We supply firms that build aerial filming craft around their own camera gimbals. We need a hexacopter with a fixed landing skid, sold as a kit with motors, electrics and battery.

1. Volume: 5,000 a year.
2. Payload: 1.5 kg. Our customers' gimbals clamp to two parallel 12 mm round bars at 60 mm centres. The structure must suit a flight mass of 4 kg, with 25 N on the bars.
3. Camera room: at least 170 mm from the bars to the ground, and 200 mm between the skids.
4. Endurance: hover with the payload for 0.13 h, just under 8 minutes, on about 440 W from a 14.8 V battery.
5. Ready to fly without payload: 2.0 kg at most, 900 mm at most across the turning propellers, and 350 mm high at most.
6. Motors: our stock 2212 outrunner, 700 rpm/V, 10 A, or 15 A for a minute. It has a plain 3.175 mm shaft and M3 holes in crossed pairs, 16 and 19 mm apart.
7. Landing: take 100 N upward at each corner in a hard, level landing on flat ground. Stand on a 20° slope.
8. Outdoor use in dry weather. The pilot must see by eye which way it points.
9. Field service: change the battery without tools and with the gimbal in place. Change a broken arm with hand tools and no soldering.
10. Cost: 40 euros at most to make, without motors, battery and electronics.
11. The maker is a general product shop with sheet-metal work, milling, turning, plastics and rubber moulding, die casting, printing and tube work. It buys in circuit boards, composites, castings, electronics and standard hardware.

The designer's answer:

**What the rotors must lift**

At 4 kg each of six rotors carries 39.2 / 6 = 6.5 N. I estimate 7.5 N from the stock motor at 10 A with a 10-inch three-blade propeller, and 11.5 N at 15 A. Both are to be tested. The arms are sized for 12.7 N, a tenth above the peak.

The propeller size follows from endurance. Six 254 mm discs have 0.304 m² of area, so holding up 3.3 kg takes 213 W in ideal air. With a little over half lost in blades, motors and controllers, that is 440 W. Four cells of 5 Ah hold 74 Wh. Using 80% gives 59 / 440 = 0.134 h. A 9-inch set needs a ninth more power and gives 0.121 h, which is too short. An 11-inch set on longer arms would fit, at about 880 mm across, but needs a tenth more torque for the same thrust. The 4 kg hover would then take about 9.5 A of the motor's 10 A, against 8.6 A now. I choose 10 inches.

The motors stand 275 mm from the centre and so 275 mm apart, which leaves 21 mm between tips.

**Arms: one moulding or a tube with fittings**

A carbon tube is light, but needs a root clamp, a motor mount and a holder for the speed controller. At 30,000 arms a year the cost aim decides for one injection moulding in PA6-GF30. It has a round motor seat, a waisted beam and two root posts. One tool makes all six. Two are moulded in red for the nose, so the pilot can see the heading.

The beam is a channel, 8.5 mm deep with its trussed top. Where it starts to deepen toward the root, 145 mm from the motor, 12.7 N gives 1.84 N m. The two side walls alone, 3.0 mm thick at their edge, have 72 mm³ of section modulus: 26 MPa, against about 110 MPa for damp material.

**Two decks instead of one**

At its posts an arm brings 12.7 N × 169.5 mm = 2.15 N m. One 4 mm plate would have to take that in bending. Two 2 mm plates, 39 mm apart between their middles, turn it into a 55 N push and pull in their own planes. The bay between them also houses the flight controller and power module.

Both plates are FR4, drilled and routed by a board house. The lower one is also the power distribution board, with a copper plane for each pole, which saves a harness. Pegs set each arm on it. The top plate's holes are 2.9 mm instead of 2.7 mm, so all 24 of its screws find their inserts.

**Hanging the camera and standing on the ground**

The gimbal bars are 12 × 8 mm tubes of glass-epoxy laminate, hung in four rubber rings. These take up all play, but how much motor vibration they keep from the camera is to be tested.

The legs could bolt to the lower plate. But 100 N at a skid, 92 mm outside the bar, makes 9.2 N m. A strip of 2 mm plate 60 mm wide has 40 mm³ and would see 230 MPa. So the legs go on the bars instead, and a moulded cross member joins each pair and takes that moment at about 35 MPa. Screws lock it to the bars. A tab on it stops the whole gear after 1 mm of fore-and-aft slip.

The legs bow outward to clear the camera. They are PA6-GF30, 8 mm thick, with flutes that leave a 3 mm web. I estimate 63 MPa in them at 100 N, to be tested. The skids are 8 × 5 mm phenolic tubes in open clips, with rubber caps that stand on the ground. In a hard landing, and perhaps at rest under full load, the skid bows until the clips, 2.5 mm up, touch down and take the load.

A bar sees 100 N × 51 mm = 5.1 N m at its hanger. With 136 mm³ that is 38 MPa. But if one corner lands alone with 100 N, leverage across the bars puts 253 N on the nearer one. That is up to 95 MPa, unless the leg's head first closes its 2 mm gap to the plate. Phenolic tube can crack near that stress, and a cracked bar could drop the camera on someone in a later flight. Glass-epoxy tube is at least twice as strong in bending and adds only 16 g to the pair.

**Battery beside the gimbal**

One pack under the middle would block the bars. I split it into two flat 7.4 V packs in series, under the plate and outside the bars, on hook-and-loop pads and straps. This also keeps the mass low. The top plate has strap slots for a single pack instead.

**Holding a propeller on a plain shaft**

A slit collet with a 3.2 mm bore slides on the shaft. The spinner nut clamps the propeller and pushes the drive washer down the collet's cone, which closes the jaws. Clockwise rotors have left-hand threads, so drag tightens every nut. The collets, washers and nuts are turned from aluminium 6061-T6. The propellers are moulded in PA6-GF30, with one tool for each hand, then reamed and balanced.

The motor constant is 0.0136 N m/A, so 10 A gives just over 0.13 N m and 15 A gives 0.20 N m. At 7,600 rpm and 15 A it needs 7,600 / 700 + 15 × 0.31 = 15.5 V, which a charged pack can give.

**Current and signals**

Each 20 A speed controller is tied up inside its arm's channel. Motor leads drop through the seat, pass through a window in the arm's foot and plug in with bullets. Supply and signal leads leave through an arch between the posts. The arch is open below, so an arm lifts off without unsoldering. The battery plug at the tail is the only isolator. The aerials lie in the flutes of the front legs.

**Order of building**

Inserts and motors go into the arms first. The leads are soldered to the bare lower plate, then the module, hangers and arms go on. The bars slide through the soaped rings, followed by the leg pairs, lock screws, skids and caps. The flight controller goes in before the top plate closes the bay. Packs and propellers come last, and the battery plug after them.

**Check against the brief**

- Volume: met by moulded, sawn, turned and routed pieces. At about a minute an arm, the arm tool runs 500 hours a year.
- Payload of 1.5 kg: to be tested. By estimate six rotors give 45 N at 10 A, against 32 N of weight. The bars are 12 mm at 60 mm centres.
- 4 kg and 25 N on the bars: met by calculation. Even with 12.5 N at its nose end, 100 mm ahead of the hanger, a bar sees only 9 MPa, against about 190 MPa. The arms see 26 of 110 MPa at nearly twice the 4 kg hover load.
- Camera room: met, 192 mm under the bars and 224 mm between the caps.
- Endurance and 440 W: to be tested. The estimate is 0.134 h, with almost nothing to spare.
- Mass: about 1.8 kg estimated, to be weighed.
- Size: met, 804 mm across and 314 mm high.
- Motor fit: met, by 3.2 mm holes in pairs 16 and 19 mm apart and a 3.2 mm collet bore for the 3.175 mm shaft.
- Hard landing: to be tested.
- Slope: met for tipping. With the centre of mass taken as high as the motor seats, 249 mm, it tips sideways at 26°. Not sliding takes a friction of 0.36, to be tested with the clips down.
- Outdoor use and heading: the red nose arms show the heading. Damp strength values and EPDM rubber serve outdoor use, but PA6-GF30 also weakens in hot sun, so the legs' landing test must be done warm too.
- Battery change: met, but beside the packs a gimbal clamp may stand out only 7 mm beyond the bars, and 5 mm above them. Whether the customers' clamps do is still to be asked of the buyer; if not, the packs must move outward or the bars down.
- Arm change: met without soldering, but slow. The top plate's 24 screws come out, and on four arms a leg stands under one post screw, so that leg comes off first. Spare arms must be sold with their six inserts already set.
- Cost: not costed, so 40 euros isn't shown. The pieces and assembly must be priced before release. Single tools for arms and legs, sawn tube and the plate that doubles as wiring serve it.

Weak spots, of which I accept all but the first:
- A landing on one corner with 100 N puts up to 95 MPa in a bar, and a cracked bar could drop the camera on someone in a later flight. The glass-epoxy bars should stand it, but must pass such a landing before release.
- Six open throttles draw 90 A, the battery plug's full continuous rating.
- The fixed legs can enter a wide shot.

design.py (build123d, millimetres) builds the pieces and their assembly, and ends with product, the parts list, where each made piece names the folder of its shop programs. Its other words: bodies: what moves as one, the first standing still; joins: how the copies of a body hold; joints: a tree, each at 0 in the pose drawn; flexible: thin and springy; cables: drawn only; order: each copy with the way it comes from, and how far; show: about six seconds of the product at work; in_place: wound, tied or threaded where it sits; carries: the load of its use; yearly: how many are made in a year; spec: the ratings, loads, sizes and flows of such a product; drives: what moves each axis; tools: tool points with their payload; balances: it walks, flies, swims or balances. Part 1 of 2:

FILE: design.py
"""Hexacopter with high landing skid. The nose points to -y, between the two red arms."""

import functools
import math

from build123d import *


# ---- Layout
MOTOR_R = 275
BEARINGS = (240, 180, 120, 60, 0, 300)  # rotors 1 to 6, from +x
SENSES = (1, -1, 1, -1, 1, -1)  # 1 is anticlockwise from above
BLADE_ANGLES = (39, 25, 102, 56, 0, 32)
LEAD_SIDES = (1, -1, -1, -1, -1, -1)  # the side of the arm on which each motor's leads drop
RED = (0, 5)  # the two nose arms
PLATE_Z = 210
PLATE_T = 2
PLATE_GAP = 37
DECK_Z = PLATE_Z + PLATE_T
ARM_Z = DECK_Z + PLATE_GAP
DRAFT, PIN_DRAFT = 1, 0.6
LEAD_IN = 0.4

# ---- Fasteners
M25_CLEAR, M25_WIDE = 2.7, 2.9  # ISO 273, fine and medium
M3_CLEAR = 3.2
INSERT_D, INSERT_L = 3.5, 4  # M2.5 heat-set insert, made for a 3.5 hole; its larger knurl is drawn as melted in
INSERT_SEAT = INSERT_L + 1  # room for the melt

# ---- Arm: x from the craft's centre, z = 0 on its top face
ARM_ROOT = 80.5
PAD_HALF, PAD_T, PAD_SHOULDER = 12.5, 4.5, 96
PAD_WINDOW = (94.5, 11, 12)  # centre, length, width
PAD_SCREW = (86, 7.5)
POST_SCREW = (105.5, 10.75)
POST_L, POST_CORE_D, POST_CORE_DEEP = 7.6, 2.9, 17  # the posts are cored from both ends
PEG, PEG_D, PEG_H, PEG_HOLE = (102.8, 8.5), 1.8, 1.6, 2  # a peg under each post sets the arm on the bottom plate
ARCH_HALF, ARCH_TOP, ARCH_WALL = 7, -17.5, 3
BEAM_START = 110
WAIST, WAIST_HALF = 170, 12.5
BEAM_DEEP, BEAM_FADE = 8.5, (247, 258.5)
HAUNCH = ((130, -BEAM_DEEP), (115, -14.5), (110, -27))  # the curve from beam to post
RAIL_WALL = 3.2
ARM_EDGE = 0.6  # bevel round the top face; the mould parts below it
TRUSS_START, TRUSS_PITCH, TRUSS_BAYS = 115, 23, 6
TRUSS_T, RIB_T = 4, 2
SEAT_D, SEAT_T, SEAT_HOLE = 40, 4, 8
SEAT_WINDOW = ((8, 0), (17.6, -7), (17.6, 7))
SEAT_RECESS = 1.2
MOTOR_HOLES = ((16, 45), (19, 135))  # 16 x 19 motor pattern: spacing and angle of each pair
FOOT_T, FOOT_EDGE = 6, 0.8
FOOT = ((255.5, -3), (258.5, -57), (272, -57), (291, -3))
FOOT_WINDOWS = (((259.6, -3.5), (261.4, -35), (278.4, -27.2), (286.6, -3.5)), ((261.8, -39.4), (262.6, -52.8), (269.4, -52.8), (276.4, -32.8)))

# ---- Centre plates
LOBE_R, LOBE_HALF = 110, 15
LOBE_FOOT, LOBE_BLEND = (77.5, 19.5), 16
PLATE_EDGE = LOBE_FOOT[0] * math.cos(math.radians(30)) + LOBE_FOOT[1] / 2  # from the centre, between two lobes
TOP_WINDOW = ((49, -9), (68, -25), (68, 25), (49, 9))
TOP_SLOT, TOP_SLOT_X, TOP_SLOT_Y = (20, 5), 14, (19, 32)
CURVED_SLOTS = ((66, 5, 22), (37, 5, 30))  # radius, width, angle spanned; the slots for the straps lie between the two rings
SLOT_BEARINGS = (30, 150, 210, 270, 330)  # none at the tail, where the supply comes in
ESC_PAD, ESC_PAD_HOLE = (94, 6), 2
INLET_PADS, INLET_HOLE = ((28, 52), (-28, 52)), 4  # plus, minus

# ---- Landing gear; legs and cross members are drawn in x and height
RAIL_D, RAIL_BORE, RAIL_L = 12, 8, 250  # 12 mm gimbal rails on 60 mm centres
RAIL_X, RAIL_Z, RAIL_AHEAD = 30, 198.5, 9
RAIL_CHAMFER = 0.6  # leads the rail into its rubber rings
RAIL_SEAT = RAIL_D + 0.2  # bores of legs and cross members
SKID_D, SKID_BORE, SKID_L = 8, 5, 330
SKID_X = 122
CAP_D, CAP_BODY_D, CAP_L, CAP_RIM, CAP_END = 20, 18.6, 26, 4, 6
CAP_GRIP = 0.6
SKID_Z = CAP_D / 2
LEG_Y, LEG_T = 85, 8
LEG_OUTSIDE = ((128.4, 11), (131, 55), (126.5, 92), (118.5, 119), (103.5, 152))
LEG_INSIDE = ((121.5, 15), (124.4, 55), (117.2, 100), (88, 149), (37, 189))
LEG_SHOULDER = (47.8, 206)
FORK = ((47.5, 197), (52, 197), (97.4, 152.8), (94, 149.2), (72, 170), (47.5, 187.6))  # the slot between the struts
FLUTE_OUTSIDE = ((127, 15), (128.9, 55), (124.3, 92), (116.3, 118.5), (101.8, 149.6))  # the flutes core the bow
FLUTE_INSIDE = ((123.1, 16.8), (126.5, 55), (119.8, 100), (95.6, 145.6))
HEAD_POCKET = ((39.2, 192.8), (44.5, 189), (44.5, 200), (52, 200), (47, 203.4), (39.2, 204.2))  # it cores head and shoulder
LUG_POCKET = (20.2, 9, 2.4)  # x, length, width
LEG_WEB = 3
CLIP_D, CLIP_MOUTH, CLIP_GRIP, CLIP_BLEND = 15, 7.5, 0.25, 14
HEAD_D = 19
TIE_X, TIE_BOSS, TIE_SPIGOT = 13, 13, 7  # bolt between leg and cross member, level with the rails
CROSS_T, CROSS_H, CROSS_HUB, CROSS_WINDOW = 3.5, 17, 10, (11, 6)
CROSS_FLANGE = (2.5, 7)  # thickness and depth of the rib along each edge
CROSS_Y = LEG_Y - LEG_T / 2
LOCK_SEAT, LOCK_BOSS = 10.3, 7.5  # a screw in each hub of a cross member reaches into a hole in the rail
LOCK_Y = CROSS_Y - CROSS_HUB / 2
STOP_W, STOP_GAP, STOP_LAP = 16, 1, 1.5  # a tab on each cross member stands before the plate's edge
HANGER_Y, HANGER_D, HANGER_BORE, HANGER_W = 34, 20, 16, 8
HANGER_SCREW, HANGER_TOP = 8, (23, 6.5)  # a screw each side of the rail; width and depth of the block that takes them
RING_OUTSIDE, RING_BORE = HANGER_BORE + 0.1, RAIL_D - 0.2  # the wall is squeezed by 7%
RING_FLANGE = (19.6, 2)  # diameter and thickness

# ---- Motor, 2212 outrunner: z = 0 on its mounting face
CAN_D, CAN_BORE, CAN_Z, CAN_TOP, BELL_TOP = 27, 25.5, 4.7, 22.5, 25.5
BASE_D, BASE_T = 26, 4.2
TUBE_D, TUBE_TOP = 9.5, 21
STATOR_D, STATOR_Z, STACK, TEETH, TOOTH_W = 22, 7.2, 12, 12, 1.6
MAGNETS, MAGNET_W, AIR_GAP = 14, 4, 0.25
SHAFT_D, SHAFT_TOP = 3.175, 40.5  # 1/8 inch shaft
BEARING_D, BEARING_W, RACE_D = 7.94, 3.57, 4.6  # R2-5 bearing
BEARING_ZS = (1.4, TUBE_TOP - BEARING_W)
CLIP_T, GROOVE_D = 0.6, 2.3  # DIN 6799
VENTS, VENT_R, VENT_D, VENT_NOTCH = 5, 8.2, 5.8, 1.2
LEAD_R, LEAD_PITCH, LEAD_D = 15.4, 2.1, 1.9

# ---- Propeller, 10 x 6 inch, and its collet adapter
HUB_Z, HUB_D, HUB_H, HUB_BORE = 39.5, 18, 10, 5.03  # reamed, for the plain shank of the stud
HUB_CHAMFER = 0.3
HUB_POCKET = (5.9, 2.4, 70, 7.5)  # radius, width, angle spanned, depth
BLADES = 3
BLADE_LAND = 0.5
BLADE = (  # radius, leading edge, trailing edge, blade angle, thickness, height of the leading edge
    (7, 4.5, -4.5, 33, 3.0, 7.2),
    (19, 5.5, -7, 34, 2.7, 7.7),
    (31, 7, -9.5, 31.5, 2.4, 8.2),
    (43, 8.5, -12.5, 27.5, 2.2, 8.6),
    (55, 9.5, -15, 23.7, 2.0, 8.8),
    (67, 10, -16.5, 20, 1.8, 8.7),
    (79, 10, -16, 17, 1.7, 8.3),
    (91, 9.5, -14, 15, 1.5, 7.8),
    (103, 8.5, -10.5, 13.2, 1.4, 7.2),
    (115, 6.5, -6, 12, 1.2, 6.4),
    (127, 1.5, -1, 10.8, 1.0, 5.2),
)
STUD_D, STUD_PITCH, STUD_THREAD = 5, 0.8, 10.5  # M5
THREAD_HANDS = {1: "right-hand", -1: "left-hand"}  # by the rotor's sense, so that the drag tightens each nut
COLLET_Z, COLLET_L, COLLET_D, COLLET_NECK, COLLET_CONE = 29.5, 27, 7.4, 5.4, 8
COLLET_BORE = 3.2  # slides onto the 1/8 inch shaft; 1.2 N m on the spinner nut draws the jaws shut
COLLET_DEEP, COLLET_SLIT, COLLET_SLIT_L = 12, 0.6, 9.5
WASHER_H, WASHER_D, FLANGE_D, FLANGE_T = 9, 9.4, 14, 2.5
SPINNER_D, SPINNER_H, SPINNER_NOSE_D, SPINNER_NOSE_R = 10, 15.5, 6, 2.4
SPINNER_TAP, SPINNER_DRILL, SPINNER_CORE_D = 8.3, 9.6, 4.2  # the core hole ends flat below the cross hole
TOMMY_D, TOMMY_Z = 3, 12.4

# ---- Electrics, all
ESC_X, ESC = 172.5, (49, 15, 6)
ESC_TIES = (TRUSS_START + 2 * TRUSS_PITCH, TRUSS_START + 3 * TRUSS_PITCH)
TIE_W, TIE_T = 2.5, 1
BULLET_D, BULLET_L, BULLET_SLEEVE, BULLET_PITCH = 3.5, 6, (4.5, 10), 4.8
CONTROLLER, TAPE_T = (36, 36, 7), 1
SIGNAL_PLUG, SIGNAL_IN, SIGNAL_PITCH = (14, 7.8, 2.6), 7, 9.5  # three pins at 2.54 mm
POWER_PLUG, POWER_IN = (9, 9, 4), 5  # six pins at 1.25 mm
RECEIVER, RECEIVER_Y = (14, 20, 5), -10
AERIAL, AERIAL_AT, AERIAL_LEAN = (2, 26, 0.8), (109.8, 128.5), 26  # in the flute of each front leg
BATTERY, BATTERY_X = (43, 136, 17), 66.5  # each half of the saddle pack; they lie outside the rails, which stay free for the gimbal
BATTERY_PAD = (34, 44, 2)
BATTERY_TOP = PLATE_Z - BATTERY_PAD[2]
BALANCE_SOCKET = (8, 5, 4)  # JST-XH, three pins
STRAP_Y, STRAP_W, STRAP_T = 29, 16, 1.2
MODULE, MODULE_SCREW, MODULE_THREAD = (26, 30, 12), (9, -4), 5.5
MODULE_Y = PLATE_EDGE - MODULE[1] / 2  # its socket faces out over the tail edge
XT90, XT90_IN, XT90_SHROUD = (31, 21.5, 10.4), 11, 1.1
PLUG_GRIP = 0.04


def slope(angle):
    return math.tan(math.radians(angle))


def polar(r, angle):
    return r * math.cos(math.radians(angle)), r * math.sin(math.radians(angle))


def both_sides(x, y):
    return [(x, y), (x, -y)]


def motor_holes():
    return [polar(side * spacing / 2, angle) for spacing, angle in MOTOR_HOLES for side in (1, -1)]


def rounded(points, radius):
    """A polygon with rounded corners."""
    with BuildSketch(mode=Mode.PRIVATE) as outline:
        Polygon(*points, align=None)
        fillet(outline.vertices(), radius)
    face = outline.face()
    return face if face.normal_at().Z > 0 else -face


def tapered(profile, height, angle):
    """A level profile drawn up or down, narrowing by the angle."""
    way = (0, 0, math.copysign(1, height))
    with BuildPart(mode=Mode.PRIVATE) as prism:
        extrude(profile, abs(height), dir=way)
        draft(prism.faces().filter_by(Plane.XY, reverse=True), Plane(profile.center(), z_dir=way), angle)
    return prism.part


def turned(profile):
    """A solid of revolution about z from (radius, z) points."""
    with BuildPart() as piece:
        with BuildSketch(Plane.XZ):
            Polygon(*profile, align=None)
        revolve(axis=Axis.Z)
    return piece.part


ON_BASE = (Align.CENTER, Align.CENTER, Align.MIN)
UNDER_TOP = (Align.CENTER, Align.CENTER, Align.MAX)


# ---------------------------------------------------------------- Arm
BEAM_R = ((MOTOR_R - WAIST) ** 2 + WAIST_HALF**2 - (SEAT_D / 2) ** 2) / (SEAT_D - 2 * WAIST_HALF)  # the beam's hollow side runs tangent into the seat


def beam_half(x):
    """Half the beam's width at x."""
    return WAIST_HALF + BEAM_R - math.sqrt(BEAM_R**2 - (x - WAIST) ** 2)


def beam_edge():
    blend = WAIST + (MOTOR_R - WAIST) * BEAM_R / (BEAM_R + SEAT_D / 2)
    return [(x, beam_half(x)) for x in (BEAM_START, WAIST, blend)]


def truss_windows():
    """The triangles between spine, zigzag ribs and side rails."""
    def spine(k):
        return TRUSS_START + k * TRUSS_PITCH, 0

    def rail(k):
        return spine(k)[0], beam_half(spine(k)[0]) - RAIL_WALL - 0.4 + RIB_T / 2

    cells = [(spine(0), rail(0.5), rail(0)), (spine(TRUSS_BAYS), rail(TRUSS_BAYS), rail(TRUSS_BAYS - 0.5))]
    cells += [(spine(k), spine(k + 1), rail(k + 0.5)) for k in range(TRUSS_BAYS)]
    cells += [(spine(k), rail(k + 0.5), rail(k - 0.5)) for k in range(1, TRUSS_BAYS)]
    with BuildSketch(mode=Mode.PRIVATE) as windows:
        for cell in cells:
            with BuildSketch(mode=Mode.PRIVATE) as window:
                Polygon(*cell, align=None)
                offset(amount=-RIB_T / 2, kind=Kind.INTERSECTION)
                fillet(window.vertices(), 0.8)
            add(window.sketch)
        mirror(about=Plane.XZ)
    return windows.sketch


def insert_hole(depth):
    """Seat of a heat-set insert, from z = 0 down, with a narrower core below it."""
    with BuildPart(mode=Mode.PRIVATE) as hole:
        Cylinder(INSERT_D / 2, min(INSERT_SEAT, depth), align=UNDER_TOP)
        Cone(POST_CORE_D / 2 - depth * slope(PIN_DRAFT), POST_CORE_D / 2, depth, align=UNDER_TOP)
    return hole.part


@functools.cache
def arm_openings():
    """All that is sunk into the arm from above."""
    with BuildPart(mode=Mode.PRIVATE) as openings:
        add([tapered(window, -TRUSS_T, DRAFT) for window in truss_windows().faces()])
        with BuildSketch():
            with Locations((PAD_WINDOW[0], 0)):
                RectangleRounded(*PAD_WINDOW[1:], 2)
        extrude(amount=-PAD_T, taper=DRAFT)
        with BuildSketch():
            with Locations((MOTOR_R, 0)):
                with PolarLocations(0, 2, 90):
                    add(rounded(SEAT_WINDOW, 2))
                Circle(SEAT_HOLE / 2)
        extrude(amount=-SEAT_T, taper=DRAFT)
        with BuildSketch():
            with Locations((MOTOR_R, 0)):
                with PolarLocations(0, 2):
                    add(rounded(SEAT_WINDOW, 2))
        extrude(amount=-SEAT_RECESS, taper=10 * DRAFT)
        with Locations((MOTOR_R, 0)):
            with Locations(*motor_holes()):
                Cylinder(M3_CLEAR / 2, SEAT_T, align=UNDER_TOP)
        with Locations(*both_sides(*PAD_SCREW)):
            add(insert_hole(PAD_T))
        with Locations(*both_sides(*POST_SCREW)):
            add(insert_hole(POST_CORE_DEEP))
    return openings.part


def foot_windows(length):
    """The two windows through the foot, which widen toward +y."""
    with BuildPart(mode=Mode.PRIVATE) as windows:
        with BuildSketch(Plane.XZ.offset(FOOT_T / 2 + 0.5)) as outlines:
            Polygon(*FOOT_WINDOWS[0], align=None)
            fillet(outlines.vertices().sort_by(Axis.Y)[:2], 2.5)
            add(rounded(FOOT_WINDOWS[1], 2.5))
        extrude(amount=-length, taper=-DRAFT)
    return windows.part


@functools.cache
def make_arm():
    post_in, post_out = POST_SCREW[0] - POST_L / 2, POST_SCREW[0] + POST_L / 2
    tip = MOTOR_R + SEAT_D / 2
    with BuildPart(mode=Mode.PRIVATE) as foot:
        with BuildSketch(Plane.XZ) as blade:
            Polygon(*FOOT, align=None)
            fillet(blade.vertices().group_by(Axis.Y)[0], 3.5)
        extrude(amount=FOOT_T, both=True)
        with BuildSketch():
            with Locations((MOTOR_R, 0)):
                Rectangle(2 * SEAT_D, FOOT_T)
        extrude(amount=FOOT[1][1] - 1, taper=0.7, mode=Mode.INTERSECT)
        cheeks = foot.faces().sort_by(SortBy.AREA)[-2:]
        chamfer([edge for cheek in cheeks for edge in cheek.edges().sort_by(Axis.Z)[:-1]], FOOT_EDGE)
        add(foot_windows(2 * FOOT_T), mode=Mode.SUBTRACT)
    with BuildPart() as arm:
        # plan: root pad, waisted beam, round motor seat
        with BuildSketch(mode=Mode.PRIVATE) as plan:
            with BuildLine():
                Polyline((ARM_ROOT, 0), (ARM_ROOT, PAD_HALF - 4))
                RadiusArc((ARM_ROOT, PAD_HALF - 4), (ARM_ROOT + 4, PAD_HALF), 4)
                Polyline((ARM_ROOT + 4, PAD_HALF), (PAD_SHOULDER, PAD_HALF), (PAD_SHOULDER + 4, beam_half(BEAM_START)), beam_edge()[0])
                ThreePointArc(*beam_edge())
                RadiusArc(beam_edge()[-1], (tip, 0), SEAT_D / 2)
                mirror(about=Plane.XZ)
            make_face()
        extrude(plan.sketch, PLATE_GAP + 1, dir=(0, 0, -1), taper=DRAFT)
        chamfer(arm.edges().group_by(Axis.Z)[-1], ARM_EDGE)
        # side: pad, post, haunch, beam, seat
        with BuildSketch(Plane.XZ):
            with BuildLine():
                Polyline(HAUNCH[0], (BEAM_FADE[0], -BEAM_DEEP), (BEAM_FADE[1], -SEAT_T), (tip + 1, -SEAT_T), (tip + 1, 1), (ARM_ROOT - 1, 1), (ARM_ROOT - 1, -PAD_T), (post_in - 1.5, -PAD_T))
                Polyline((post_in - 1.5, -PAD_T), (post_in, -PLATE_GAP), (post_out, -PLATE_GAP), HAUNCH[-1])
                Spline(*HAUNCH, tangents=((-1, 0), (-0.06, -1)))
            make_face()
        extrude(amount=SEAT_D, both=True, mode=Mode.INTERSECT)
        # gussets under the pad, each side of its window
        with BuildPart(mode=Mode.ADD):
            with BuildSketch(Plane.XZ):
                with BuildLine():
                    Polyline((post_in - 9, -PAD_T), (post_in - 9, -PAD_T + 1), (post_in, -PAD_T + 1), (post_in, -PAD_T - 9), (post_in - 1.2, -PAD_T - 9))
                    RadiusArc((post_in - 1.2, -PAD_T - 9), (post_in - 9, -PAD_T), -10)
                make_face()
            extrude(amount=SEAT_D, both=True)
            with BuildSketch():
                with Locations(*both_sides(post_in, PAD_HALF - 2.2)):
                    Rectangle(30, 3)
            extrude(amount=-PLATE_GAP / 2, taper=DRAFT, mode=Mode.INTERSECT)
        # channel between the side rails
        start, end = post_out + 1, BEAM_FADE[1]
        inside = [(x, beam_half(x) - RAIL_WALL) for x in (start, WAIST, end)]
        with BuildSketch(Plane.XY.offset(-TRUSS_T)):
            with BuildLine():
                Polyline((post_in + ARCH_WALL - 1.2, 0), (post_in + ARCH_WALL - 1.2, ARCH_HALF - 0.6), (start - 2, ARCH_HALF - 0.6), inside[0])
                ThreePointArc(*inside)
                Line(inside[-1], (end, 0))
                mirror(about=Plane.XZ)
            make_face()
        extrude(amount=-PLATE_GAP, taper=-PIN_DRAFT, mode=Mode.SUBTRACT)
        # arch for the cables, between the posts
        with BuildSketch(Plane.YZ.offset(post_in - 3)) as arch:
            Polygon((-ARCH_HALF - 0.3, -PLATE_GAP), (ARCH_HALF + 0.3, -PLATE_GAP), (ARCH_HALF, ARCH_TOP), (-ARCH_HALF, ARCH_TOP), align=None)
            fillet(arch.vertices().group_by(Axis.Y)[-1], 4)
        extrude(amount=POST_L + 6, mode=Mode.SUBTRACT)
        add(foot.part)
        # ledge at the end of the top plate's lobe
        with BuildSketch():
            with Locations((LOBE_R + 2.5, 0)):
                RectangleRounded(4, 2 * WAIST_HALF, 1)
        extrude(amount=1, taper=20)
        with Locations(*[Location((x, y, -PLATE_GAP), (180, 0, 0)) for x, y in both_sides(*PEG)]):
            add(turned([(0, 0), (PEG_D / 2, 0), (PEG_D / 2 - 0.02, PEG_H - LEAD_IN), (PEG_D / 2 - LEAD_IN, PEG_H), (0, PEG_H)]))
        add(arm_openings(), mode=Mode.SUBTRACT)
        with Locations(*[Location((x, y, -PLATE_GAP), (180, 0, 0)) for x, y in both_sides(*POST_SCREW)]):
            add(insert_hole(POST_CORE_DEEP), mode=Mode.SUBTRACT)
    return arm.part


# ---------------------------------------------------------------- Centre plates
def on_lobes(*points):
    return [tuple(Vector(point).rotate(Axis.Z, bearing))[:2] for bearing in BEARINGS for point in points]


def hanger_screws():
    return [(sx * RAIL_X + step, sy * HANGER_Y) for sx in (1, -1) for sy in (1, -1) for step in (HANGER_SCREW, -HANGER_SCREW)]


def module_screws():
    return [(sx * MODULE_SCREW[0], MODULE_Y + MODULE_SCREW[1]) for sx in (1, -1)]


def plate_outline():
    with BuildSketch(mode=Mode.PRIVATE) as star:
        lobe = both_sides(*LOBE_FOOT)[0], *both_sides(LOBE_R, LOBE_HALF), both_sides(*LOBE_FOOT)[1]
        Polygon(*on_lobes(*lobe)[::-1], align=None)
        fillet([v for v in star.vertices() if Vector(v).length < LOBE_R], LOBE_BLEND)
        fillet([v for v in star.vertices() if Vector(v).length > LOBE_R], 2)
    return star.sketch


def top_plate_profile():
    with BuildSketch(mode=Mode.PRIVATE) as profile:
        add(plate_outline())
        with PolarLocations(0, 6, 30):
            add(rounded(TOP_WINDOW, 5), mode=Mode.SUBTRACT)
        with Locations(*[(sx * TOP_SLOT_X, sy * y) for sx in (1, -1) for sy in (1, -1) for y in TOP_SLOT_Y]):
            SlotOverall(*TOP_SLOT, mode=Mode.SUBTRACT)
    return profile.sketch


def bottom_plate_profile():
    with BuildSketch(mode=Mode.PRIVATE) as profile:
        add(plate_outline())
        for radius, width, span in CURVED_SLOTS:
            for bearing in SLOT_BEARINGS:
                SlotArc(Edge.make_circle(radius, start_angle=bearing - span / 2, end_angle=bearing + span / 2), width, mode=Mode.SUBTRACT)
        with GridLocations(2 * BATTERY_X - BATTERY[0] - STRAP_T, 2 * STRAP_Y, 2, 2):
            SlotOverall(STRAP_W + 4, 2.5, rotation=90, mode=Mode.SUBTRACT)
        with Locations(*on_lobes(*both_sides(*PEG))):
            Circle(PEG_HOLE / 2, mode=Mode.SUBTRACT)
    return profile.sketch


TOP_SCREWS = on_lobes(*both_sides(*POST_SCREW), *both_sides(*PAD_SCREW))
BOTTOM_SCREWS = on_lobes(*both_sides(*POST_SCREW))


def make_top_plate():
    with BuildPart() as plate:
        extrude(top_plate_profile(), PLATE_T)
        with Locations(*TOP_SCREWS):
            Hole(M25_WIDE / 2)
    return plate.part


def make_bottom_plate():
    with BuildPart() as plate:
        extrude(bottom_plate_profile(), PLATE_T)
        with Locations(*BOTTOM_SCREWS, *hanger_screws(), *module_screws()):
            Hole(M25_CLEAR / 2)
        with Locations(*on_lobes(*both_sides(*ESC_PAD))):
            Hole(ESC_PAD_HOLE / 2)
        with Locations(*INLET_PADS):
            Hole(INLET_HOLE / 2)
    return plate.part


# ---------------------------------------------------------------- Landing gear
def drafted(profile, thickness, angle=DRAFT):
    """The profile, drawn to both sides of its plane with draft."""
    with BuildPart(mode=Mode.PRIVATE) as slab:
        add(tapered(profile, thickness / 2, angle))
        mirror(about=Plane.XY)
    return slab.part


def cored_bore(d, length):
    """A bore that two pins form, with a lead-in at each end; the pins meet at z = 0, where it is d across."""
    mouth = d / 2 + length / 2 * slope(PIN_DRAFT)
    half = [(mouth, length / 2 - LEAD_IN), (mouth + LEAD_IN, length / 2), (0, length / 2)]
    return turned([*((r, -z) for r, z in half[::-1]), (d / 2, 0), *half])


def bow(points):
    """An arc through the first three points that runs on through the others in tangent arcs."""
    with BuildLine(mode=Mode.PRIVATE) as line:
        arc = ThreePointArc(*points[:3])
        for point in points[3:]:
            arc = TangentArc(arc @ 1, point, tangent=arc % 1)
    return line.edges()


def leg_profile():
    top, bottom = (RAIL_X, RAIL_Z + HEAD_D / 2), (RAIL_X, RAIL_Z - HEAD_D / 2)
    lean = math.degrees(math.asin((HEAD_D - TIE_BOSS) / 2 / (RAIL_X - TIE_X)))  # of the lug's flanks
    with BuildSketch(mode=Mode.PRIVATE) as side:
        with BuildLine():
            add(bow(LEG_OUTSIDE))
            Polyline(LEG_OUTSIDE[-1], LEG_SHOULDER, top)
            head = CenterArc((RAIL_X, RAIL_Z), HEAD_D / 2, 90, lean)  # a closed head round the rail
            lug = CenterArc((TIE_X, RAIL_Z), TIE_BOSS / 2, 90 + lean, 180 - 2 * lean)  # lug for the cross member
            chin = CenterArc((RAIL_X, RAIL_Z), HEAD_D / 2, 270 - lean, lean)
            Line(head @ 1, lug @ 0)
            Line(lug @ 1, chin @ 0)
            Line(bottom, LEG_INSIDE[-1])
            add(bow(LEG_INSIDE))
            Line(LEG_INSIDE[0], LEG_OUTSIDE[0])
        make_face()
        with Locations((SKID_X, SKID_Z)):
            Circle(CLIP_D / 2)  # clip for the skid
        for corner, radius in ((LEG_OUTSIDE[-1], 12), (LEG_SHOULDER, 4), (LEG_INSIDE[-1], 12), (LEG_INSIDE[0], CLIP_BLEND), ((LEG_OUTSIDE[0][0], SKID_Z + 3), CLIP_BLEND)):
            fillet(side.vertices().sort_by_distance((*corner, 0))[0], radius)  # knee, shoulder, throat, and the blends into the clip
        with BuildSketch(mode=Mode.PRIVATE) as fork:
            with BuildLine():
                Polyline(FORK[-1], *FORK[:4])
                ThreePointArc(*FORK[3:])
            make_face()
            fillet(fork.vertices().sort_by(Axis.X)[:3], 3)
            fillet(fork.vertices().sort_by(Axis.X)[-2:], 2.2)
        add(fork.sketch, mode=Mode.SUBTRACT)
    return side.sketch


def leg_pockets():
    """The flute down the bow, the pockets in head and lug and the seat for the cross member's spigot, in one face of the leg."""
    floor, depth = Plane.XY.offset(LEG_WEB / 2), (LEG_T - LEG_WEB) / 2
    with BuildPart(mode=Mode.PRIVATE) as pockets:
        with BuildSketch(floor):
            with BuildLine():
                add(bow(FLUTE_OUTSIDE))
                add(bow(FLUTE_INSIDE))
                Line(FLUTE_OUTSIDE[0], FLUTE_INSIDE[0])
                Line(FLUTE_OUTSIDE[-1], FLUTE_INSIDE[-1])
            make_face()
        extrude(amount=depth, dir=(0, 0, 1))
        draft(pockets.faces().filter_by(Plane.XY, reverse=True), floor, -DRAFT)
        with BuildSketch(floor):
            add(rounded(HEAD_POCKET, 0.9))
            with Locations((LUG_POCKET[0], RAIL_Z)):
                SlotOverall(*LUG_POCKET[1:], rotation=90)
        extrude(amount=depth, taper=-DRAFT)
        with Locations((TIE_X, RAIL_Z, LEG_WEB / 2)):
            Cone(TIE_SPIGOT / 2 + 0.05, TIE_SPIGOT / 2 + 0.05 + depth * slope(DRAFT), depth, align=ON_BASE)
    return pockets.part


@functools.cache
def make_leg():
    with BuildSketch(mode=Mode.PRIVATE) as mouth:
        with Locations((SKID_X, SKID_Z)):
            Polygon((0, CLIP_MOUTH / 2), (-2.6, CLIP_MOUTH / 2), (-CLIP_D / 2 - 1, SKID_D / 2 + 1.5), (-CLIP_D / 2 - 1, -SKID_D / 2 - 1.5), (-2.6, -CLIP_MOUTH / 2), (0, -CLIP_MOUTH / 2), align=None)
    with BuildPart() as leg:
        add(drafted(leg_profile(), LEG_T))
        add([leg_pockets(), leg_pockets().mirror(Plane.XY)], mode=Mode.SUBTRACT)
        add(drafted(mouth.face(), LEG_T, -DRAFT), mode=Mode.SUBTRACT)
        for centre, d in (((RAIL_X, RAIL_Z), RAIL_SEAT), ((TIE_X, RAIL_Z), M3_CLEAR), ((SKID_X, SKID_Z), SKID_D - CLIP_GRIP)):
            with Locations(centre):
                add(cored_bore(d, LEG_T), mode=Mode.SUBTRACT)
    return leg.part


def lock_hole(side, beyond=1):
    """Spot face and insert hole in the side of one hub of a cross member."""
    with BuildPart(mode=Mode.PRIVATE) as hole:
        with Locations(Plane((side * (RAIL_X + LOCK_SEAT), RAIL_Z, CROSS_HUB / 2), z_dir=(side, 0, 0))):
            Cylinder(LOCK_BOSS / 2 - 1, beyond, align=ON_BASE)
            Cylinder(INSERT_D / 2, INSERT_SEAT, align=UNDER_TOP)
    return hole.part


@functools.cache
def make_cross_member():
    """z = 0 is the face that lies against the legs."""
    thick, deep = CROSS_FLANGE
    with BuildPart() as member:
        with BuildSketch():
            with Locations((0, RAIL_Z)):
                Rectangle(2 * RAIL_X, CROSS_H)
        extrude(amount=deep, taper=DRAFT)
        with BuildSketch(Plane.XY.offset(CROSS_T)):
            with Locations((0, RAIL_Z)):
                Rectangle(2 * RAIL_X, CROSS_H - 2 * thick)
        extrude(amount=deep, taper=-DRAFT, mode=Mode.SUBTRACT)  # a channel
        with BuildSketch():
            with Locations((RAIL_X, RAIL_Z), (-RAIL_X, RAIL_Z)):
                Circle(HEAD_D / 2)
            with Locations(*[(side * (RAIL_X + LOCK_SEAT - 2.5), RAIL_Z) for side in (1, -1)]):
                RectangleRounded(5.8, LOCK_BOSS, 0.8)
        extrude(amount=CROSS_HUB, taper=DRAFT)  # hubs, with bosses for the lock screws
        with BuildSketch():
            with Locations((0, PLATE_Z + STOP_LAP)):
                RectangleRounded(STOP_W, PLATE_Z + STOP_LAP - RAIL_Z - CROSS_WINDOW[1] / 2, 1, align=(Align.CENTER, Align.MAX))
        extrude(amount=CROSS_Y - PLATE_EDGE - STOP_GAP, taper=DRAFT)  # stop tab
        with BuildSketch():
            with Locations((TIE_X, RAIL_Z), (-TIE_X, RAIL_Z)):
                Circle(TIE_SPIGOT / 2)
        extrude(amount=-(LEG_T - LEG_WEB) / 2, taper=DRAFT)
        with BuildSketch():
            with Locations((0, RAIL_Z)):
                SlotOverall(*CROSS_WINDOW)
        extrude(amount=CROSS_T, taper=-DRAFT, mode=Mode.SUBTRACT)
        with Locations((RAIL_X, RAIL_Z), (-RAIL_X, RAIL_Z)):
            add(cored_bore(RAIL_SEAT, 2 * CROSS_HUB), mode=Mode.SUBTRACT)
        with Locations((TIE_X, RAIL_Z), (-TIE_X, RAIL_Z)):
            add(cored_bore(M3_CLEAR, 2 * CROSS_HUB), mode=Mode.SUBTRACT)
        add([lock_hole(side) for side in (1, -1)], mode=Mode.SUBTRACT)
    return member.part


def hanger_holes():
    with BuildPart(mode=Mode.PRIVATE) as holes:
        with Locations(*[Plane((x, PLATE_Z - RAIL_Z, 0), z_dir=(0, 1, 0)) for x in (HANGER_SCREW, -HANGER_SCREW)]):
            Cylinder(INSERT_D / 2, INSERT_SEAT, align=UNDER_TOP)
    return holes.part


@functools.cache
def make_hanger():
    """The rail runs along z; +y is up."""
    half, deep, top = HANGER_TOP[0] / 2, HANGER_TOP[1], PLATE_Z - RAIL_Z
    with BuildPart() as hanger:
        with BuildSketch() as block:
            with BuildLine():
                ring = CenterArc((0, 0), HANGER_D / 2, 195, 150)
                Polyline(ring @ 1, (half, top - deep), (half, top + 1), (-half, top + 1), (-half, top - deep), ring @ 0)
            make_face()
        add(drafted(block.sketch, HANGER_W))
        split(bisect_by=Plane.XZ.offset(-top))
        add(cored_bore(HANGER_BORE, HANGER_W), mode=Mode.SUBTRACT)
        add(hanger_holes(), mode=Mode.SUBTRACT)
    return hanger.part


def tube(outside, bore, length):
    with BuildPart() as piece:
        with BuildSketch():
            Circle(outside / 2)
            Circle(bore / 2, mode=Mode.SUBTRACT)
        extrude(amount=length / 2, both=True)
    return piece.part


def make_rail_ring():
    """A grommet: its flanges keep it in the hanger, and its bore opens under them to lead the rail in."""
    (flange, thick), end = RING_FLANGE, HANGER_W / 2
    half = [(RING_BORE / 2, end), (RAIL_D / 2 + LEAD_IN, end + thick), (flange / 2 - 0.8, end + thick), (flange / 2, end + thick - 0.8), (flange / 2, end), (RING_OUTSIDE / 2, end)]
    return turned([*half, *((r, -z) for r, z in half[::-1])])


def make_rail():
    with BuildPart() as rail:
        add(tube(RAIL_D, RAIL_BORE, RAIL_L))
        chamfer(rail.edges().filter_by(GeomType.CIRCLE).group_by(SortBy.RADIUS)[-1], RAIL_CHAMFER)
        with Locations(*[(0, 0, RAIL_AHEAD + sy * LOCK_Y) for sy in (1, -1)]):
            Cylinder(M25_CLEAR / 2, 2 * RAIL_D, rotation=(0, 90, 0), mode=Mode.SUBTRACT)  # for the lock screws
    return rail.part


def make_skid():
    return tube(SKID_D, SKID_BORE, SKID_L)


def make_skid_cap():
    """z = 0 is the closed end."""
    bore = (SKID_D - CAP_GRIP) / 2
    with BuildPart() as cap:
        with BuildSketch(Plane.XZ) as half:
            Polygon((0, 0.8), (CAP_D / 2 - 3, 0.8), (CAP_D / 2 - 2.2, 0), (CAP_D / 2, 0), (CAP_D / 2, CAP_RIM), (CAP_BODY_D / 2, CAP_RIM + 1), (CAP_BODY_D / 2 - 0.3, CAP_L),
                    (bore + 0.8, CAP_L), (bore, CAP_L - 0.8), (bore, CAP_END), (0, CAP_END), align=None)
            fillet([half.vertices().sort_by_distance((CAP_D / 2, y, 0))[0] for y in (0, CAP_L)], 1.2)
        revolve(axis=Axis.Z)
    return cap.part


# ---------------------------------------------------------------- Propeller and adapter
def blade_face(row, y):
    """Height of the blade's flat underside at y."""
    _, lead, _, angle, _, height = row
    return height + (y - lead) * slope(angle)


def blade_section(row, hand):
    """A flat-bottomed aerofoil with a small land at each edge."""
    radius, lead, trail, angle, thick, _ = row
    crown = thick / math.cos(math.radians(angle)) - BLADE_LAND

    def point(along, rise):
        y = lead + (trail - lead) * along
        return hand * y, blade_face(row, y) + rise

    with BuildSketch(Plane.YZ.offset(radius), mode=Mode.PRIVATE) as section:
        with BuildLine():
            Bezier(point(0, BLADE_LAND), point(0.1, BLADE_LAND + 1.5 * crown), point(0.55, BLADE_LAND + 1.15 * crown), point(1, BLADE_LAND))
            Polyline(point(1, BLADE_LAND), point(1, 0), point(0, 0), point(0, BLADE_LAND))
        make_face()
    return section.sketch


def hub_pockets():
    """The three pockets in the hub's underside."""
    radius, width, span, depth = HUB_POCKET
    with BuildPart(mode=Mode.PRIVATE) as pockets:
        with BuildSketch():
            with PolarLocations(0, BLADES, 60):
                SlotArc(Edge.make_circle(radius, start_angle=-span / 2, end_angle=span / 2), width)
        extrude(amount=depth, taper=DRAFT)
    return pockets.part


@functools.cache
def propeller_body(hand):
    """Hub and blades, before the bore."""
    with BuildPart(mode=Mode.PRIVATE) as blade:
        loft([blade_section(row, hand) for row in BLADE])
    with BuildPart(mode=Mode.PRIVATE) as body:
        Cone(HUB_D / 2, HUB_D / 2 - HUB_H * slope(DRAFT), HUB_H, align=ON_BASE)
        fillet(body.edges().sort_by(Axis.Z)[-1], 0.6)
        with PolarLocations(0, BLADES):
            add(blade.part)
        add(hub_pockets(), mode=Mode.SUBTRACT)
    return body.part


def propeller(hand):
    """Each is balanced on a mandrel in its reamed bore; the little that is sanded off isn't drawn"""
    with BuildPart() as prop:
        add(propeller_body(hand))
        with Locations(Plane.XY.rotated((180, 0, 0))):
            CounterSinkHole(HUB_BORE / 2, HUB_BORE / 2 + HUB_CHAMFER, HUB_H, 90)
    return prop.part


def make_propeller_ccw():
    return propeller(1)


def make_propeller_cw():
    return propeller(-1)


def cone_radius(z):
    """Radius of the collet's cone at z above its lower end."""
    return COLLET_D / 2 - (COLLET_D - COLLET_NECK) / 2 * z / COLLET_CONE


def make_collet():
    with BuildPart() as collet:
        add(turned([(0, COLLET_DEEP + COLLET_BORE * 0.3), (COLLET_BORE / 2, COLLET_DEEP), (COLLET_BORE / 2, 0.3), (COLLET_BORE / 2 + 0.3, 0), (COLLET_D / 2, 0), (COLLET_NECK / 2, COLLET_CONE), (STUD_D / 2, COLLET_CONE + 0.6),
                    (STUD_D / 2, COLLET_L - 0.6), (STUD_D / 2 - 0.6, COLLET_L), (0, COLLET_L)]))
        with PolarLocations(0, 2, angular_range=180):
            Box(2 * COLLET_D, COLLET_SLIT, COLLET_SLIT_L, align=ON_BASE, mode=Mode.SUBTRACT)
    return collet.part


WASHER_Z = HUB_Z - WASHER_H
WASHER_CONE = (cone_radius(WASHER_Z - COLLET_Z), COLLET_CONE - (WASHER_Z - COLLET_Z))  # radius at the mouth, depth


def make_drive_washer():
    mouth, depth = WASHER_CONE
    under = WASHER_H - FLANGE_T
    return turned([(mouth, 0), (WASHER_D / 2 - 0.3, 0), (WASHER_D / 2, 0.3), (WASHER_D / 2, under - 0.8), (FLANGE_D / 2, under + 0.8), (FLANGE_D / 2, WASHER_H),
                   (COLLET_NECK / 2, WASHER_H), (COLLET_NECK / 2, depth)])


def spinner_outline():
    with BuildSketch(mode=Mode.PRIVATE) as half:
        Polygon((0, 0), (SPINNER_D / 2, 0), (SPINNER_D / 2, 1), (SPINNER_NOSE_D / 2, SPINNER_H), (0, SPINNER_H), align=None)
        fillet(half.vertices().sort_by_distance((SPINNER_NOSE_D / 2, SPINNER_H, 0))[0], SPINNER_NOSE_R)
    return half.sketch


def make_spinner_nut():
    with BuildPart() as nut:
        with BuildSketch(Plane.XZ):
            add(spinner_outline())
            Polygon((0, 0), (STUD_D / 2, 0), (STUD_D / 2, SPINNER_TAP), (SPINNER_CORE_D / 2, SPINNER_TAP), (SPINNER_CORE_D / 2, SPINNER_DRILL), (0, SPINNER_DRILL), align=None, mode=Mode.SUBTRACT)
        revolve(axis=Axis.Z)
        with Locations((0, 0, TOMMY_Z)):
            Cylinder(TOMMY_D / 2, SPINNER_D, rotation=(90, 0, 0), mode=Mode.SUBTRACT)  # for a tommy bar
    return nut.part


# ---------------------------------------------------------------- Motor (bought)
def make_motor_base():
    with BuildPart() as base:
        Cylinder(BASE_D / 2, BASE_T, align=ON_BASE)
        Cylinder(TUBE_D / 2, TUBE_TOP, align=ON_BASE)
        with Locations((0, LEAD_R - 1.6)):
            Box(3 * LEAD_PITCH + 1, 5.6, BASE_T - 0.4, align=ON_BASE)  # sleeve where the three leads leave
        with Locations(*motor_holes()):
            Hole(1.5)
        with PolarLocations(9, 4):
            Hole(2)  # cooling
        Hole(BEARING_D / 2 - 0.8)
        Cylinder(BEARING_D / 2, BEARING_ZS[0] + BEARING_W, align=ON_BASE, mode=Mode.SUBTRACT)
        with Locations((0, 0, BEARING_ZS[1])):
            Cylinder(BEARING_D / 2, BEARING_W, align=ON_BASE, mode=Mode.SUBTRACT)
    return base.part


def make_motor_stator():
    with BuildPart() as stator:
        with BuildSketch(Plane.XY.offset(STATOR_Z)):
            Circle(STATOR_D / 2)
            Circle(STATOR_D / 2 - 0.7, mode=Mode.SUBTRACT)
            with PolarLocations(STATOR_D / 2, TEETH, 180 / TEETH):
                Rectangle(3, 1.4, mode=Mode.SUBTRACT)
            with PolarLocations(STATOR_D / 2 - 3, TEETH):
                Rectangle(5.2, TOOTH_W)
            Circle(TUBE_D / 2 + 1.2)
            Circle(TUBE_D / 2, mode=Mode.SUBTRACT)
        extrude(amount=STACK)
    return stator.part


def make_motor_winding():
    inner, outer, overhang = TUBE_D / 2 + 1.4, STATOR_D / 2 - 1.1, 1.8
    with BuildPart(mode=Mode.PRIVATE) as coil:
        for radius in (inner, outer):
            with BuildSketch(Plane.YZ.offset(radius)):
                RectangleRounded(0.48 * radius, STACK + 2 * overhang, 0.15 * radius)
        loft()
        Box(STATOR_D, TOOTH_W, STACK, mode=Mode.SUBTRACT)
    with BuildPart() as winding:
        with Locations((0, 0, STATOR_Z + STACK / 2)):
            with PolarLocations(0, TEETH):
                add(coil.part)
        with Locations((0, 0, STATOR_Z - overhang + 0.4)):
            add(tube(2 * inner + 2, 2 * inner - 0.4, 1.2))  # the wires from coil to coil
    return winding.part


def make_motor_rotor():
    """The steel ring with its magnets."""
    with BuildPart() as rotor:
        with BuildSketch(Plane.XY.offset(CAN_Z)):
            Circle(CAN_D / 2)
            Circle(CAN_BORE / 2, mode=Mode.SUBTRACT)
        extrude(amount=CAN_TOP - CAN_Z)
        with Locations((0, 0, STATOR_Z)):
            with PolarLocations(STATOR_D / 2 + AIR_GAP, MAGNETS):
                Box((CAN_BORE - STATOR_D) / 2, MAGNET_W, STACK, align=(Align.MIN, Align.CENTER, Align.MIN))
    return rotor.part


def make_motor_bell():
    with BuildPart() as bell:
        add(turned([(SHAFT_D / 2, TUBE_TOP), (RACE_D / 2, TUBE_TOP), (RACE_D / 2, TUBE_TOP + 0.6), (4, CAN_TOP + 1), (CAN_BORE / 2 - 1.2, CAN_TOP + 1), (CAN_BORE / 2 - 1.2, CAN_TOP - 1.5), (CAN_BORE / 2, CAN_TOP - 1.5),
                    (CAN_BORE / 2, CAN_TOP), (CAN_D / 2, CAN_TOP), (CAN_D / 2, BELL_TOP - 1), (CAN_D / 2 - 1, BELL_TOP), (4.5, BELL_TOP), (3.8, BELL_TOP + 1.7), (SHAFT_D / 2, BELL_TOP + 1.7)]))
        with PolarLocations(VENT_R, VENTS):
            Cylinder(VENT_D / 2, 3 * BELL_TOP, mode=Mode.SUBTRACT)  # vents
            with Locations((0, 0, BELL_TOP)):
                Box(CAN_D / 2, VENT_D - 0.4, VENT_NOTCH, align=(Align.MIN, Align.CENTER, Align.MAX), mode=Mode.SUBTRACT)  # each runs out through the rim
    return bell.part


def make_motor_shaft():
    r, groove = SHAFT_D / 2, BEARING_ZS[0] - CLIP_T
    return turned([(0, -0.2), (r, -0.2), (r, groove), (GROOVE_D / 2, groove), (GROOVE_D / 2, BEARING_ZS[0]), (r, BEARING_ZS[0]), (r, SHAFT_TOP - 0.3), (r - 0.3, SHAFT_TOP), (0, SHAFT_TOP)])


def make_motor_circlip():
    with BuildPart() as clip:
        with BuildSketch(Plane.XY.offset(BEARING_ZS[0] - CLIP_T)):
            Circle(3)
            Circle(GROOVE_D / 2, mode=Mode.SUBTRACT)
            Polygon((0, 0), (4, -2.6), (4, 2.6), align=None, mode=Mode.SUBTRACT)
        extrude(amount=CLIP_T)
    return clip.part


def make_bearing_outer():
    """With its balls and shields."""
    return turned([(RACE_D / 2 + 0.05, 0.2), (BEARING_D / 2 - 0.7, 0.2), (BEARING_D / 2 - 0.7, 0), (BEARING_D / 2, 0), (BEARING_D / 2, BEARING_W), (BEARING_D / 2 - 0.7, BEARING_W),
                   (BEARING_D / 2 - 0.7, BEARING_W - 0.2), (RACE_D / 2 + 0.05, BEARING_W - 0.2)])


def make_bearing_inner():
    return turned([(SHAFT_D / 2, 0), (RACE_D / 2, 0), (RACE_D / 2, BEARING_W), (SHAFT_D / 2, BEARING_W)])


# ---------------------------------------------------------------- Electrics (bought)
def make_speed_controller():
    length, width, height = ESC
    with BuildPart() as esc:
        Box(length, width, height)
        fillet(esc.edges().filter_by(Axis.X), 0.8)
        with Locations((-length / 2 + 7.5, 0, -height / 2)):
            Cylinder(1, width, rotation=(90, 0, 0), mode=Mode.SUBTRACT)  # the sleeve draws in between capacitor and board
        with Locations(Plane.YZ.offset(length / 2)):
            with GridLocations(BULLET_PITCH, 0, 3, 1):
                Hole((BULLET_D - PLUG_GRIP) / 2, BULLET_L + 0.5)  # 3.5 mm bullet sockets
    return esc.part


def make_bullet_plug():
    d, length = BULLET_SLEEVE
    return turned([(0, -BULLET_L), (BULLET_D / 2 - 0.6, -BULLET_L), (BULLET_D / 2, 0.8 - BULLET_L), (BULLET_D / 2, 0), (d / 2, 0), (d / 2, length - 3), (LEAD_D / 2 + 0.4, length), (0, length)])


def band(width, height, thick, wide):
    """A strap drawn tight round a section of width x height in the y-z plane."""
    with BuildPart() as strap:
        with BuildSketch(Plane.YZ):
            RectangleRounded(width + 2 * thick, height + 2 * thick, thick)
            Rectangle(width, height, mode=Mode.SUBTRACT)
        extrude(amount=wide / 2, both=True)
    return strap.part


def make_cable_tie():
    height = TRUSS_T + ESC[2]
    with BuildPart() as tie:
        add(band(ESC[1], height, TIE_T, TIE_W))
        with Locations((0, ESC[1] / 2 + TIE_T, height / 2 + TIE_T)):
            Box(4.4, 3.4, 4.4, align=(Align.CENTER, Align.MAX, Align.MAX))  # the head lies in a window of the truss
    return tie.part


def make_battery_strap():
    """Up through its slot, over the plate to its edge, and round the pack; z = 0 on the pack's top, +x outboard."""
    half, over = BATTERY[0] / 2, DECK_Z - BATTERY_TOP
    with BuildPart() as strap:
        with BuildSketch(Plane.XZ):
            inside = Polygon((-half, -BATTERY[2]), (half, -BATTERY[2]), (half, 0), (half - 2 * over, over), (-half, over), align=None)
            offset(amount=STRAP_T)
            add(inside, mode=Mode.SUBTRACT)
        extrude(amount=STRAP_W / 2, both=True)
    return strap.part


def cased(size, corner):
    with BuildPart() as case:
        Box(*size, align=ON_BASE)
        fillet(case.edges().filter_by(Axis.Z), corner)
        chamfer(case.edges().group_by(Axis.Z)[-1], 0.5)
    return case.part


def keyed(length, width, height, less=0):
    """A plug along x, or with less its socket; two bevels let it in one way only."""
    with BuildPart(mode=Mode.PRIVATE) as plug:
        Box(length, width - less, height - less)
        chamfer(plug.edges().filter_by(Axis.X).group_by(Axis.Z)[-1], height / 4)
    return plug.part


def socket(plug, depth):
    """The room for a plug in a wall at x = 0."""
    return keyed(2 * depth, *plug[1:], PLUG_GRIP)


def make_flight_controller():
    """Three speed controllers plug into each side, the receiver into the nose, the power module into the tail."""
    length, width, height = CONTROLLER
    with BuildPart() as unit:
        add(cased(CONTROLLER, 3))
        with Locations((0, 0, height / 2)):
            with GridLocations(length, SIGNAL_PITCH, 2, 3):
                add(socket(SIGNAL_PLUG, SIGNAL_IN), mode=Mode.SUBTRACT)
            with Locations(Location((0, -width / 2, 0), 90)):
                add(socket(SIGNAL_PLUG, SIGNAL_IN), mode=Mode.SUBTRACT)
            with Locations(Location((0, width / 2, 0), 90)):
                add(socket(POWER_PLUG, POWER_IN), mode=Mode.SUBTRACT)
    return unit.part


def make_foam_pad():
    with BuildPart() as pad:
        with BuildSketch():
            RectangleRounded(CONTROLLER[0] - 2, CONTROLLER[1] - 2, 3)
        extrude(amount=TAPE_T)
    return pad.part


def make_signal_plug():
    return keyed(*SIGNAL_PLUG)


def make_power_plug():
    return keyed(*POWER_PLUG)


def make_receiver():
    with BuildPart() as receiver:
        add(cased(RECEIVER, 1.5))
        with Locations(Location((0, -RECEIVER[1] / 2, RECEIVER[2] / 2), 90)):
            add(socket(SIGNAL_PLUG, SIGNAL_IN), mode=Mode.SUBTRACT)
    return receiver.part


def make_aerial():
    with BuildPart() as aerial:
        Box(*AERIAL, align=ON_BASE)
    return aerial.part


XT90_NOSE = (2 * XT90_IN, XT90[1] - 2 * XT90_SHROUD, XT90[2] - 2 * XT90_SHROUD)
MODULE_HOLES = [(side * MODULE_SCREW[0], MODULE_SCREW[1]) for side in (1, -1)]


def make_power_module():
    with BuildPart() as module:
        add(cased(MODULE, 1))
        with Locations(Location((0, MODULE[1] / 2, MODULE[2] / 2), 90)):
            add(socket(XT90_NOSE, XT90_IN), mode=Mode.SUBTRACT)  # XT90 socket
        with Locations(Location((0, -MODULE[1] / 2, TAPE_T + CONTROLLER[2] / 2), 90)):
            add(socket(POWER_PLUG, POWER_IN), mode=Mode.SUBTRACT)
        with Locations(*MODULE_HOLES):
            Cylinder(1.25, MODULE_THREAD, align=ON_BASE, mode=Mode.SUBTRACT)
    return module.part


def make_battery_plug():
    """XT90; x = 0 is its shoulder."""
    with BuildPart() as plug:
        Box(XT90[0] - XT90_IN, *XT90[1:], align=(Align.MIN, Align.CENTER, Align.CENTER))
        chamfer(plug.edges().filter_by(Axis.X), 1)
        add(keyed(*XT90_NOSE))
    return plug.part


def make_battery():
    with BuildPart() as pack:
        Box(*BATTERY, align=UNDER_TOP)
        fillet(pack.edges(), 1.5)
        with Locations((0, BATTERY[1] / 2, -BATTERY[2] / 2)):
            Box(*BALANCE_SOCKET, align=(Align.CENTER, Align.MAX, Align.CENTER), mode=Mode.SUBTRACT)
    return pack.part


def make_battery_pad():
    with BuildPart() as pad:
        with BuildSketch():
            RectangleRounded(*BATTERY_PAD[:2], 3)
        extrude(amount=BATTERY_PAD[2])
    return pad.part


# ---------------------------------------------------------------- Fasteners (bought)
def hex_socket(across_flats, top, depth):
    with BuildPart(mode=Mode.PRIVATE) as socket:
        with BuildSketch(Plane.XY.offset(top)):
            RegularPolygon(across_flats / 2, 6, major_radius=False)
        extrude(amount=-depth)
    return socket.part


def cap_screw(d, length, head, key):
    with BuildPart() as screw:
        add(turned([(0, -length), (0.38 * d, -length), (d / 2, 0.12 * d - length), (d / 2, 0), (head / 2, 0), (head / 2, 0.9 * d), (head / 2 - 0.1 * d, d), (0, d)]))
        add(hex_socket(key, d, 0.55 * d), mode=Mode.SUBTRACT)
    return screw.part

def make_motor_screw():
    with BuildPart() as screw:
        with BuildSketch(Plane.XZ):
            with BuildLine():
                Polyline((1.2, 1.65), (0, 1.65), (0, -8), (1.15, -8), (1.5, -7.65), (1.5, 0), (2.85, 0), (2.85, 0.25))
                RadiusArc((2.85, 0.25), (1.2, 1.65), -3)
            make_face()
        revolve(axis=Axis.Z)
        add(hex_socket(2, 1.65, 1), mode=Mode.SUBTRACT)
    return screw.part


def make_insert():
    return turned([(1.25, 0), (INSERT_D / 2, 0), (INSERT_D / 2, -INSERT_L), (1.25, -INSERT_L)])


def make_cap_nut():
    with BuildPart() as nut:
        add(hex_socket(5.5, 2.4, 2.4))
        Cylinder(2.6, 3.4, align=ON_BASE)
        with Locations((0, 0, 3.4)):
            Sphere(2.6)
        Cylinder(1.5, 3.6, align=ON_BASE, mode=Mode.SUBTRACT)
    return nut.part


# ---------------------------------------------------------------- Places
def facing(at, way, across=None):
    """A place whose z points that way."""
    return Location(Plane(at, x_dir=across, z_dir=way))


SIX, FOUR = range(6), range(4)
FLIP = Rot(180, 0, 0)
ARMS = [Rot(0, 0, bearing) * Pos(0, 0, ARM_Z) for bearing in BEARINGS]
SEATS = [arm * Pos(MOTOR_R, 0, 0) for arm in ARMS]
MOTORS = [seat * Rot(0, 0, 90 - 90 * side) for seat, side in zip(SEATS, LEAD_SIDES)]
ROTORS = [Pos(*polar(MOTOR_R, bearing), ARM_Z) * Rot(0, 0, angle) for bearing, angle in zip(BEARINGS, BLADE_ANGLES)]
WHITE = [k for k in SIX if k not in RED]
CORNERS = [(sx, sy) for sx in (1, -1) for sy in (1, -1)]
LEGS = [facing((0, sy * LEG_Y, 0), (0, -sx, 0), (sx, 0, 0)) for sx, sy in CORNERS]
HANGERS = [facing((sx * RAIL_X, sy * HANGER_Y, RAIL_Z), (0, -1, 0), (1, 0, 0)) for sx, sy in CORNERS]
ESC_Z = -TRUSS_T - ESC[2] / 2
ESC_IN, ESC_OUT = ESC_X - ESC[0] / 2, ESC_X + ESC[0] / 2
SIGNAL_Z = DECK_Z + TAPE_T + CONTROLLER[2] / 2
SIGNAL_PLUGS = [(math.copysign(CONTROLLER[0] / 2, polar(1, b)[0]), SIGNAL_PITCH * round(polar(1, b)[1]), SIGNAL_Z) for b in BEARINGS]
MODULE_Z = DECK_Z + MODULE[2] / 2
RECEIVER_Z, RECEIVER_NOSE = PLATE_Z - RECEIVER[2] / 2, RECEIVER_Y - RECEIVER[1] / 2
POWER_PLUG_YS = (CONTROLLER[1] / 2 + POWER_PLUG[0] / 2 - POWER_IN, PLATE_EDGE - MODULE[1] - POWER_PLUG[0] / 2 + POWER_IN)
LOCKS = [facing((sx * (RAIL_X + LOCK_SEAT), sy * LOCK_Y, RAIL_Z), (sx, 0, 0)) for sx, sy in CORNERS]
AERIALS = [facing((sx * AERIAL_AT[0], -LEG_Y - LEG_WEB / 2, AERIAL_AT[1]), (0, -1, 0), (1, 0, 0)) * Rot(0, 0, sx * AERIAL_LEAN) for sx in (1, -1)]
BATTERIES = [Pos(sx * BATTERY_X, 0, BATTERY_TOP) for sx in (1, -1)]
ALONG_Y = Rot(0, 0, 90)

if __name__ == "__main__":
    arm, leg, cross_member, hanger, rail_ring = make_arm(), make_leg(), make_cross_member(), make_hanger(), make_rail_ring()
    rail, skid, skid_cap = make_rail(), make_skid(), make_skid_cap()
    ccw, cw, collet, drive_washer, spinner_nut = make_propeller_ccw(), make_propeller_cw(), make_collet(), make_drive_washer(), make_spinner_nut()
    base, stator, winding, rotor, bell = make_motor_base(), make_motor_stator(), make_motor_winding(), make_motor_rotor(), make_motor_bell()
    shaft, circlip, outer_ring, inner_ring = make_motor_shaft(), make_motor_circlip(), make_bearing_outer(), make_bearing_inner()
    esc, bullet, cable_tie, signal_plug, strap = make_speed_controller(), make_bullet_plug(), make_cable_tie(), make_signal_plug(), make_battery_strap()
    insert, frame_screw, motor_screw = make_insert(), cap_screw(2.5, 6, 4.5, 2), make_motor_screw()
    leg_screw, cap_nut = cap_screw(3, 12, 5.5, 2.5), make_cap_nut()
    power_plug, aerial, battery, battery_pad = make_power_plug(), make_aerial(), make_battery(), make_battery_pad()
    hub, top_of_hub = Pos(0, 0, HUB_Z), Pos(0, 0, HUB_Z + HUB_H)

    assembly = Compound(children=[
        Location((0, 0, PLATE_Z)) * make_bottom_plate(),  # Bottom plate-1
        Location((0, 0, ARM_Z)) * make_top_plate(),  # Top plate-1
        *[ARMS[k] * arm for k in RED],  # Red arm
        *[ARMS[k] * arm for k in WHITE],  # White arm
        *[Pos(x, y, ARM_Z) * insert for x, y in TOP_SCREWS],  # Insert
        *[Pos(x, y, DECK_Z) * FLIP * insert for x, y in BOTTOM_SCREWS],  # Insert
        *[Pos(x, y, PLATE_Z) * insert for x, y in hanger_screws()],  # Insert
        *[place * insert for place in LOCKS],  # Insert
        *[Pos(x, y, ARM_Z + PLATE_T) * frame_screw for x, y in TOP_SCREWS],  # Frame screw, thread lock
        *[Pos(x, y, PLATE_Z) * FLIP * frame_screw for x, y in BOTTOM_SCREWS],  # Frame screw, thread lock
        *[Pos(x, y, DECK_Z) * frame_screw for x, y in hanger_screws()],  # Frame screw, thread lock
        *[place * frame_screw for place in LOCKS],  # Frame screw, thread lock
        *[Pos(x, y, PLATE_Z) * FLIP * frame_screw for x, y in module_screws()],  # Frame screw, thread lock
        *[place * hanger for place in HANGERS],  # Rail hanger
        *[place * rail_ring for place in HANGERS],  # Rail ring
        *[facing((sx * RAIL_X, -RAIL_AHEAD, RAIL_Z), (0, 1, 0), (1, 0, 0)) * rail for sx in (1, -1)],  # Gimbal rail
        *[facing((0, sy * CROSS_Y, 0), (0, -sy, 0), (sy, 0, 0)) * cross_member for sy in (1, -1)],  # Cross member
        *[place * leg for place in LEGS],  # Leg
        *[facing((sx * TIE_X, sy * (LEG_Y + LEG_WEB / 2), RAIL_Z), (0, sy, 0)) * leg_screw for sx, sy in CORNERS],  # Leg screw, thread lock
        *[facing((sx * TIE_X, sy * (CROSS_Y - CROSS_T), RAIL_Z), (0, -sy, 0)) * cap_nut for sx, sy in CORNERS],  # Cap nut
        *[facing((sx * SKID_X, 0, SKID_Z), (0, 1, 0)) * skid for sx in (1, -1)],  # Skid
        *[facing((sx * SKID_X, sy * (SKID_L / 2 + CAP_END), SKID_Z), (0, -sy, 0)) * skid_cap for sx, sy in CORNERS],  # Skid cap
        *[place * base for place in MOTORS],  # Motor base
        *[place * stator for place in MOTORS],  # Motor stator
        *[place * winding for place in MOTORS],  # Motor winding
        *[place * Pos(0, 0, z) * outer_ring for place in MOTORS for z in BEARING_ZS],  # Motor bearing outer ring
        *[place * Pos(0, 0, z) * inner_ring for place in ROTORS for z in BEARING_ZS],  # Motor bearing inner ring
        *[place * rotor for place in ROTORS],  # Motor rotor
        *[place * bell for place in ROTORS],  # Motor bell
        *[place * shaft for place in ROTORS],  # Motor shaft
        *[place * circlip for place in ROTORS],  # Motor circlip
        *[seat * Pos(x, y, -SEAT_T) * FLIP * motor_screw for seat in SEATS for x, y in motor_holes()],  # Motor screw, thread lock
        *[ROTORS[k] * Pos(0, 0, COLLET_Z) * collet for k in SIX if SENSES[k] > 0],  # Right-hand collet
        *[ROTORS[k] * Pos(0, 0, COLLET_Z) * collet for k in SIX if SENSES[k] < 0],  # Left-hand collet
        *[ROTORS[k] * Pos(0, 0, WASHER_Z) * drive_washer for k in RED],  # Red drive washer
        *[ROTORS[k] * Pos(0, 0, WASHER_Z) * drive_washer for k in WHITE],  # Silver drive washer
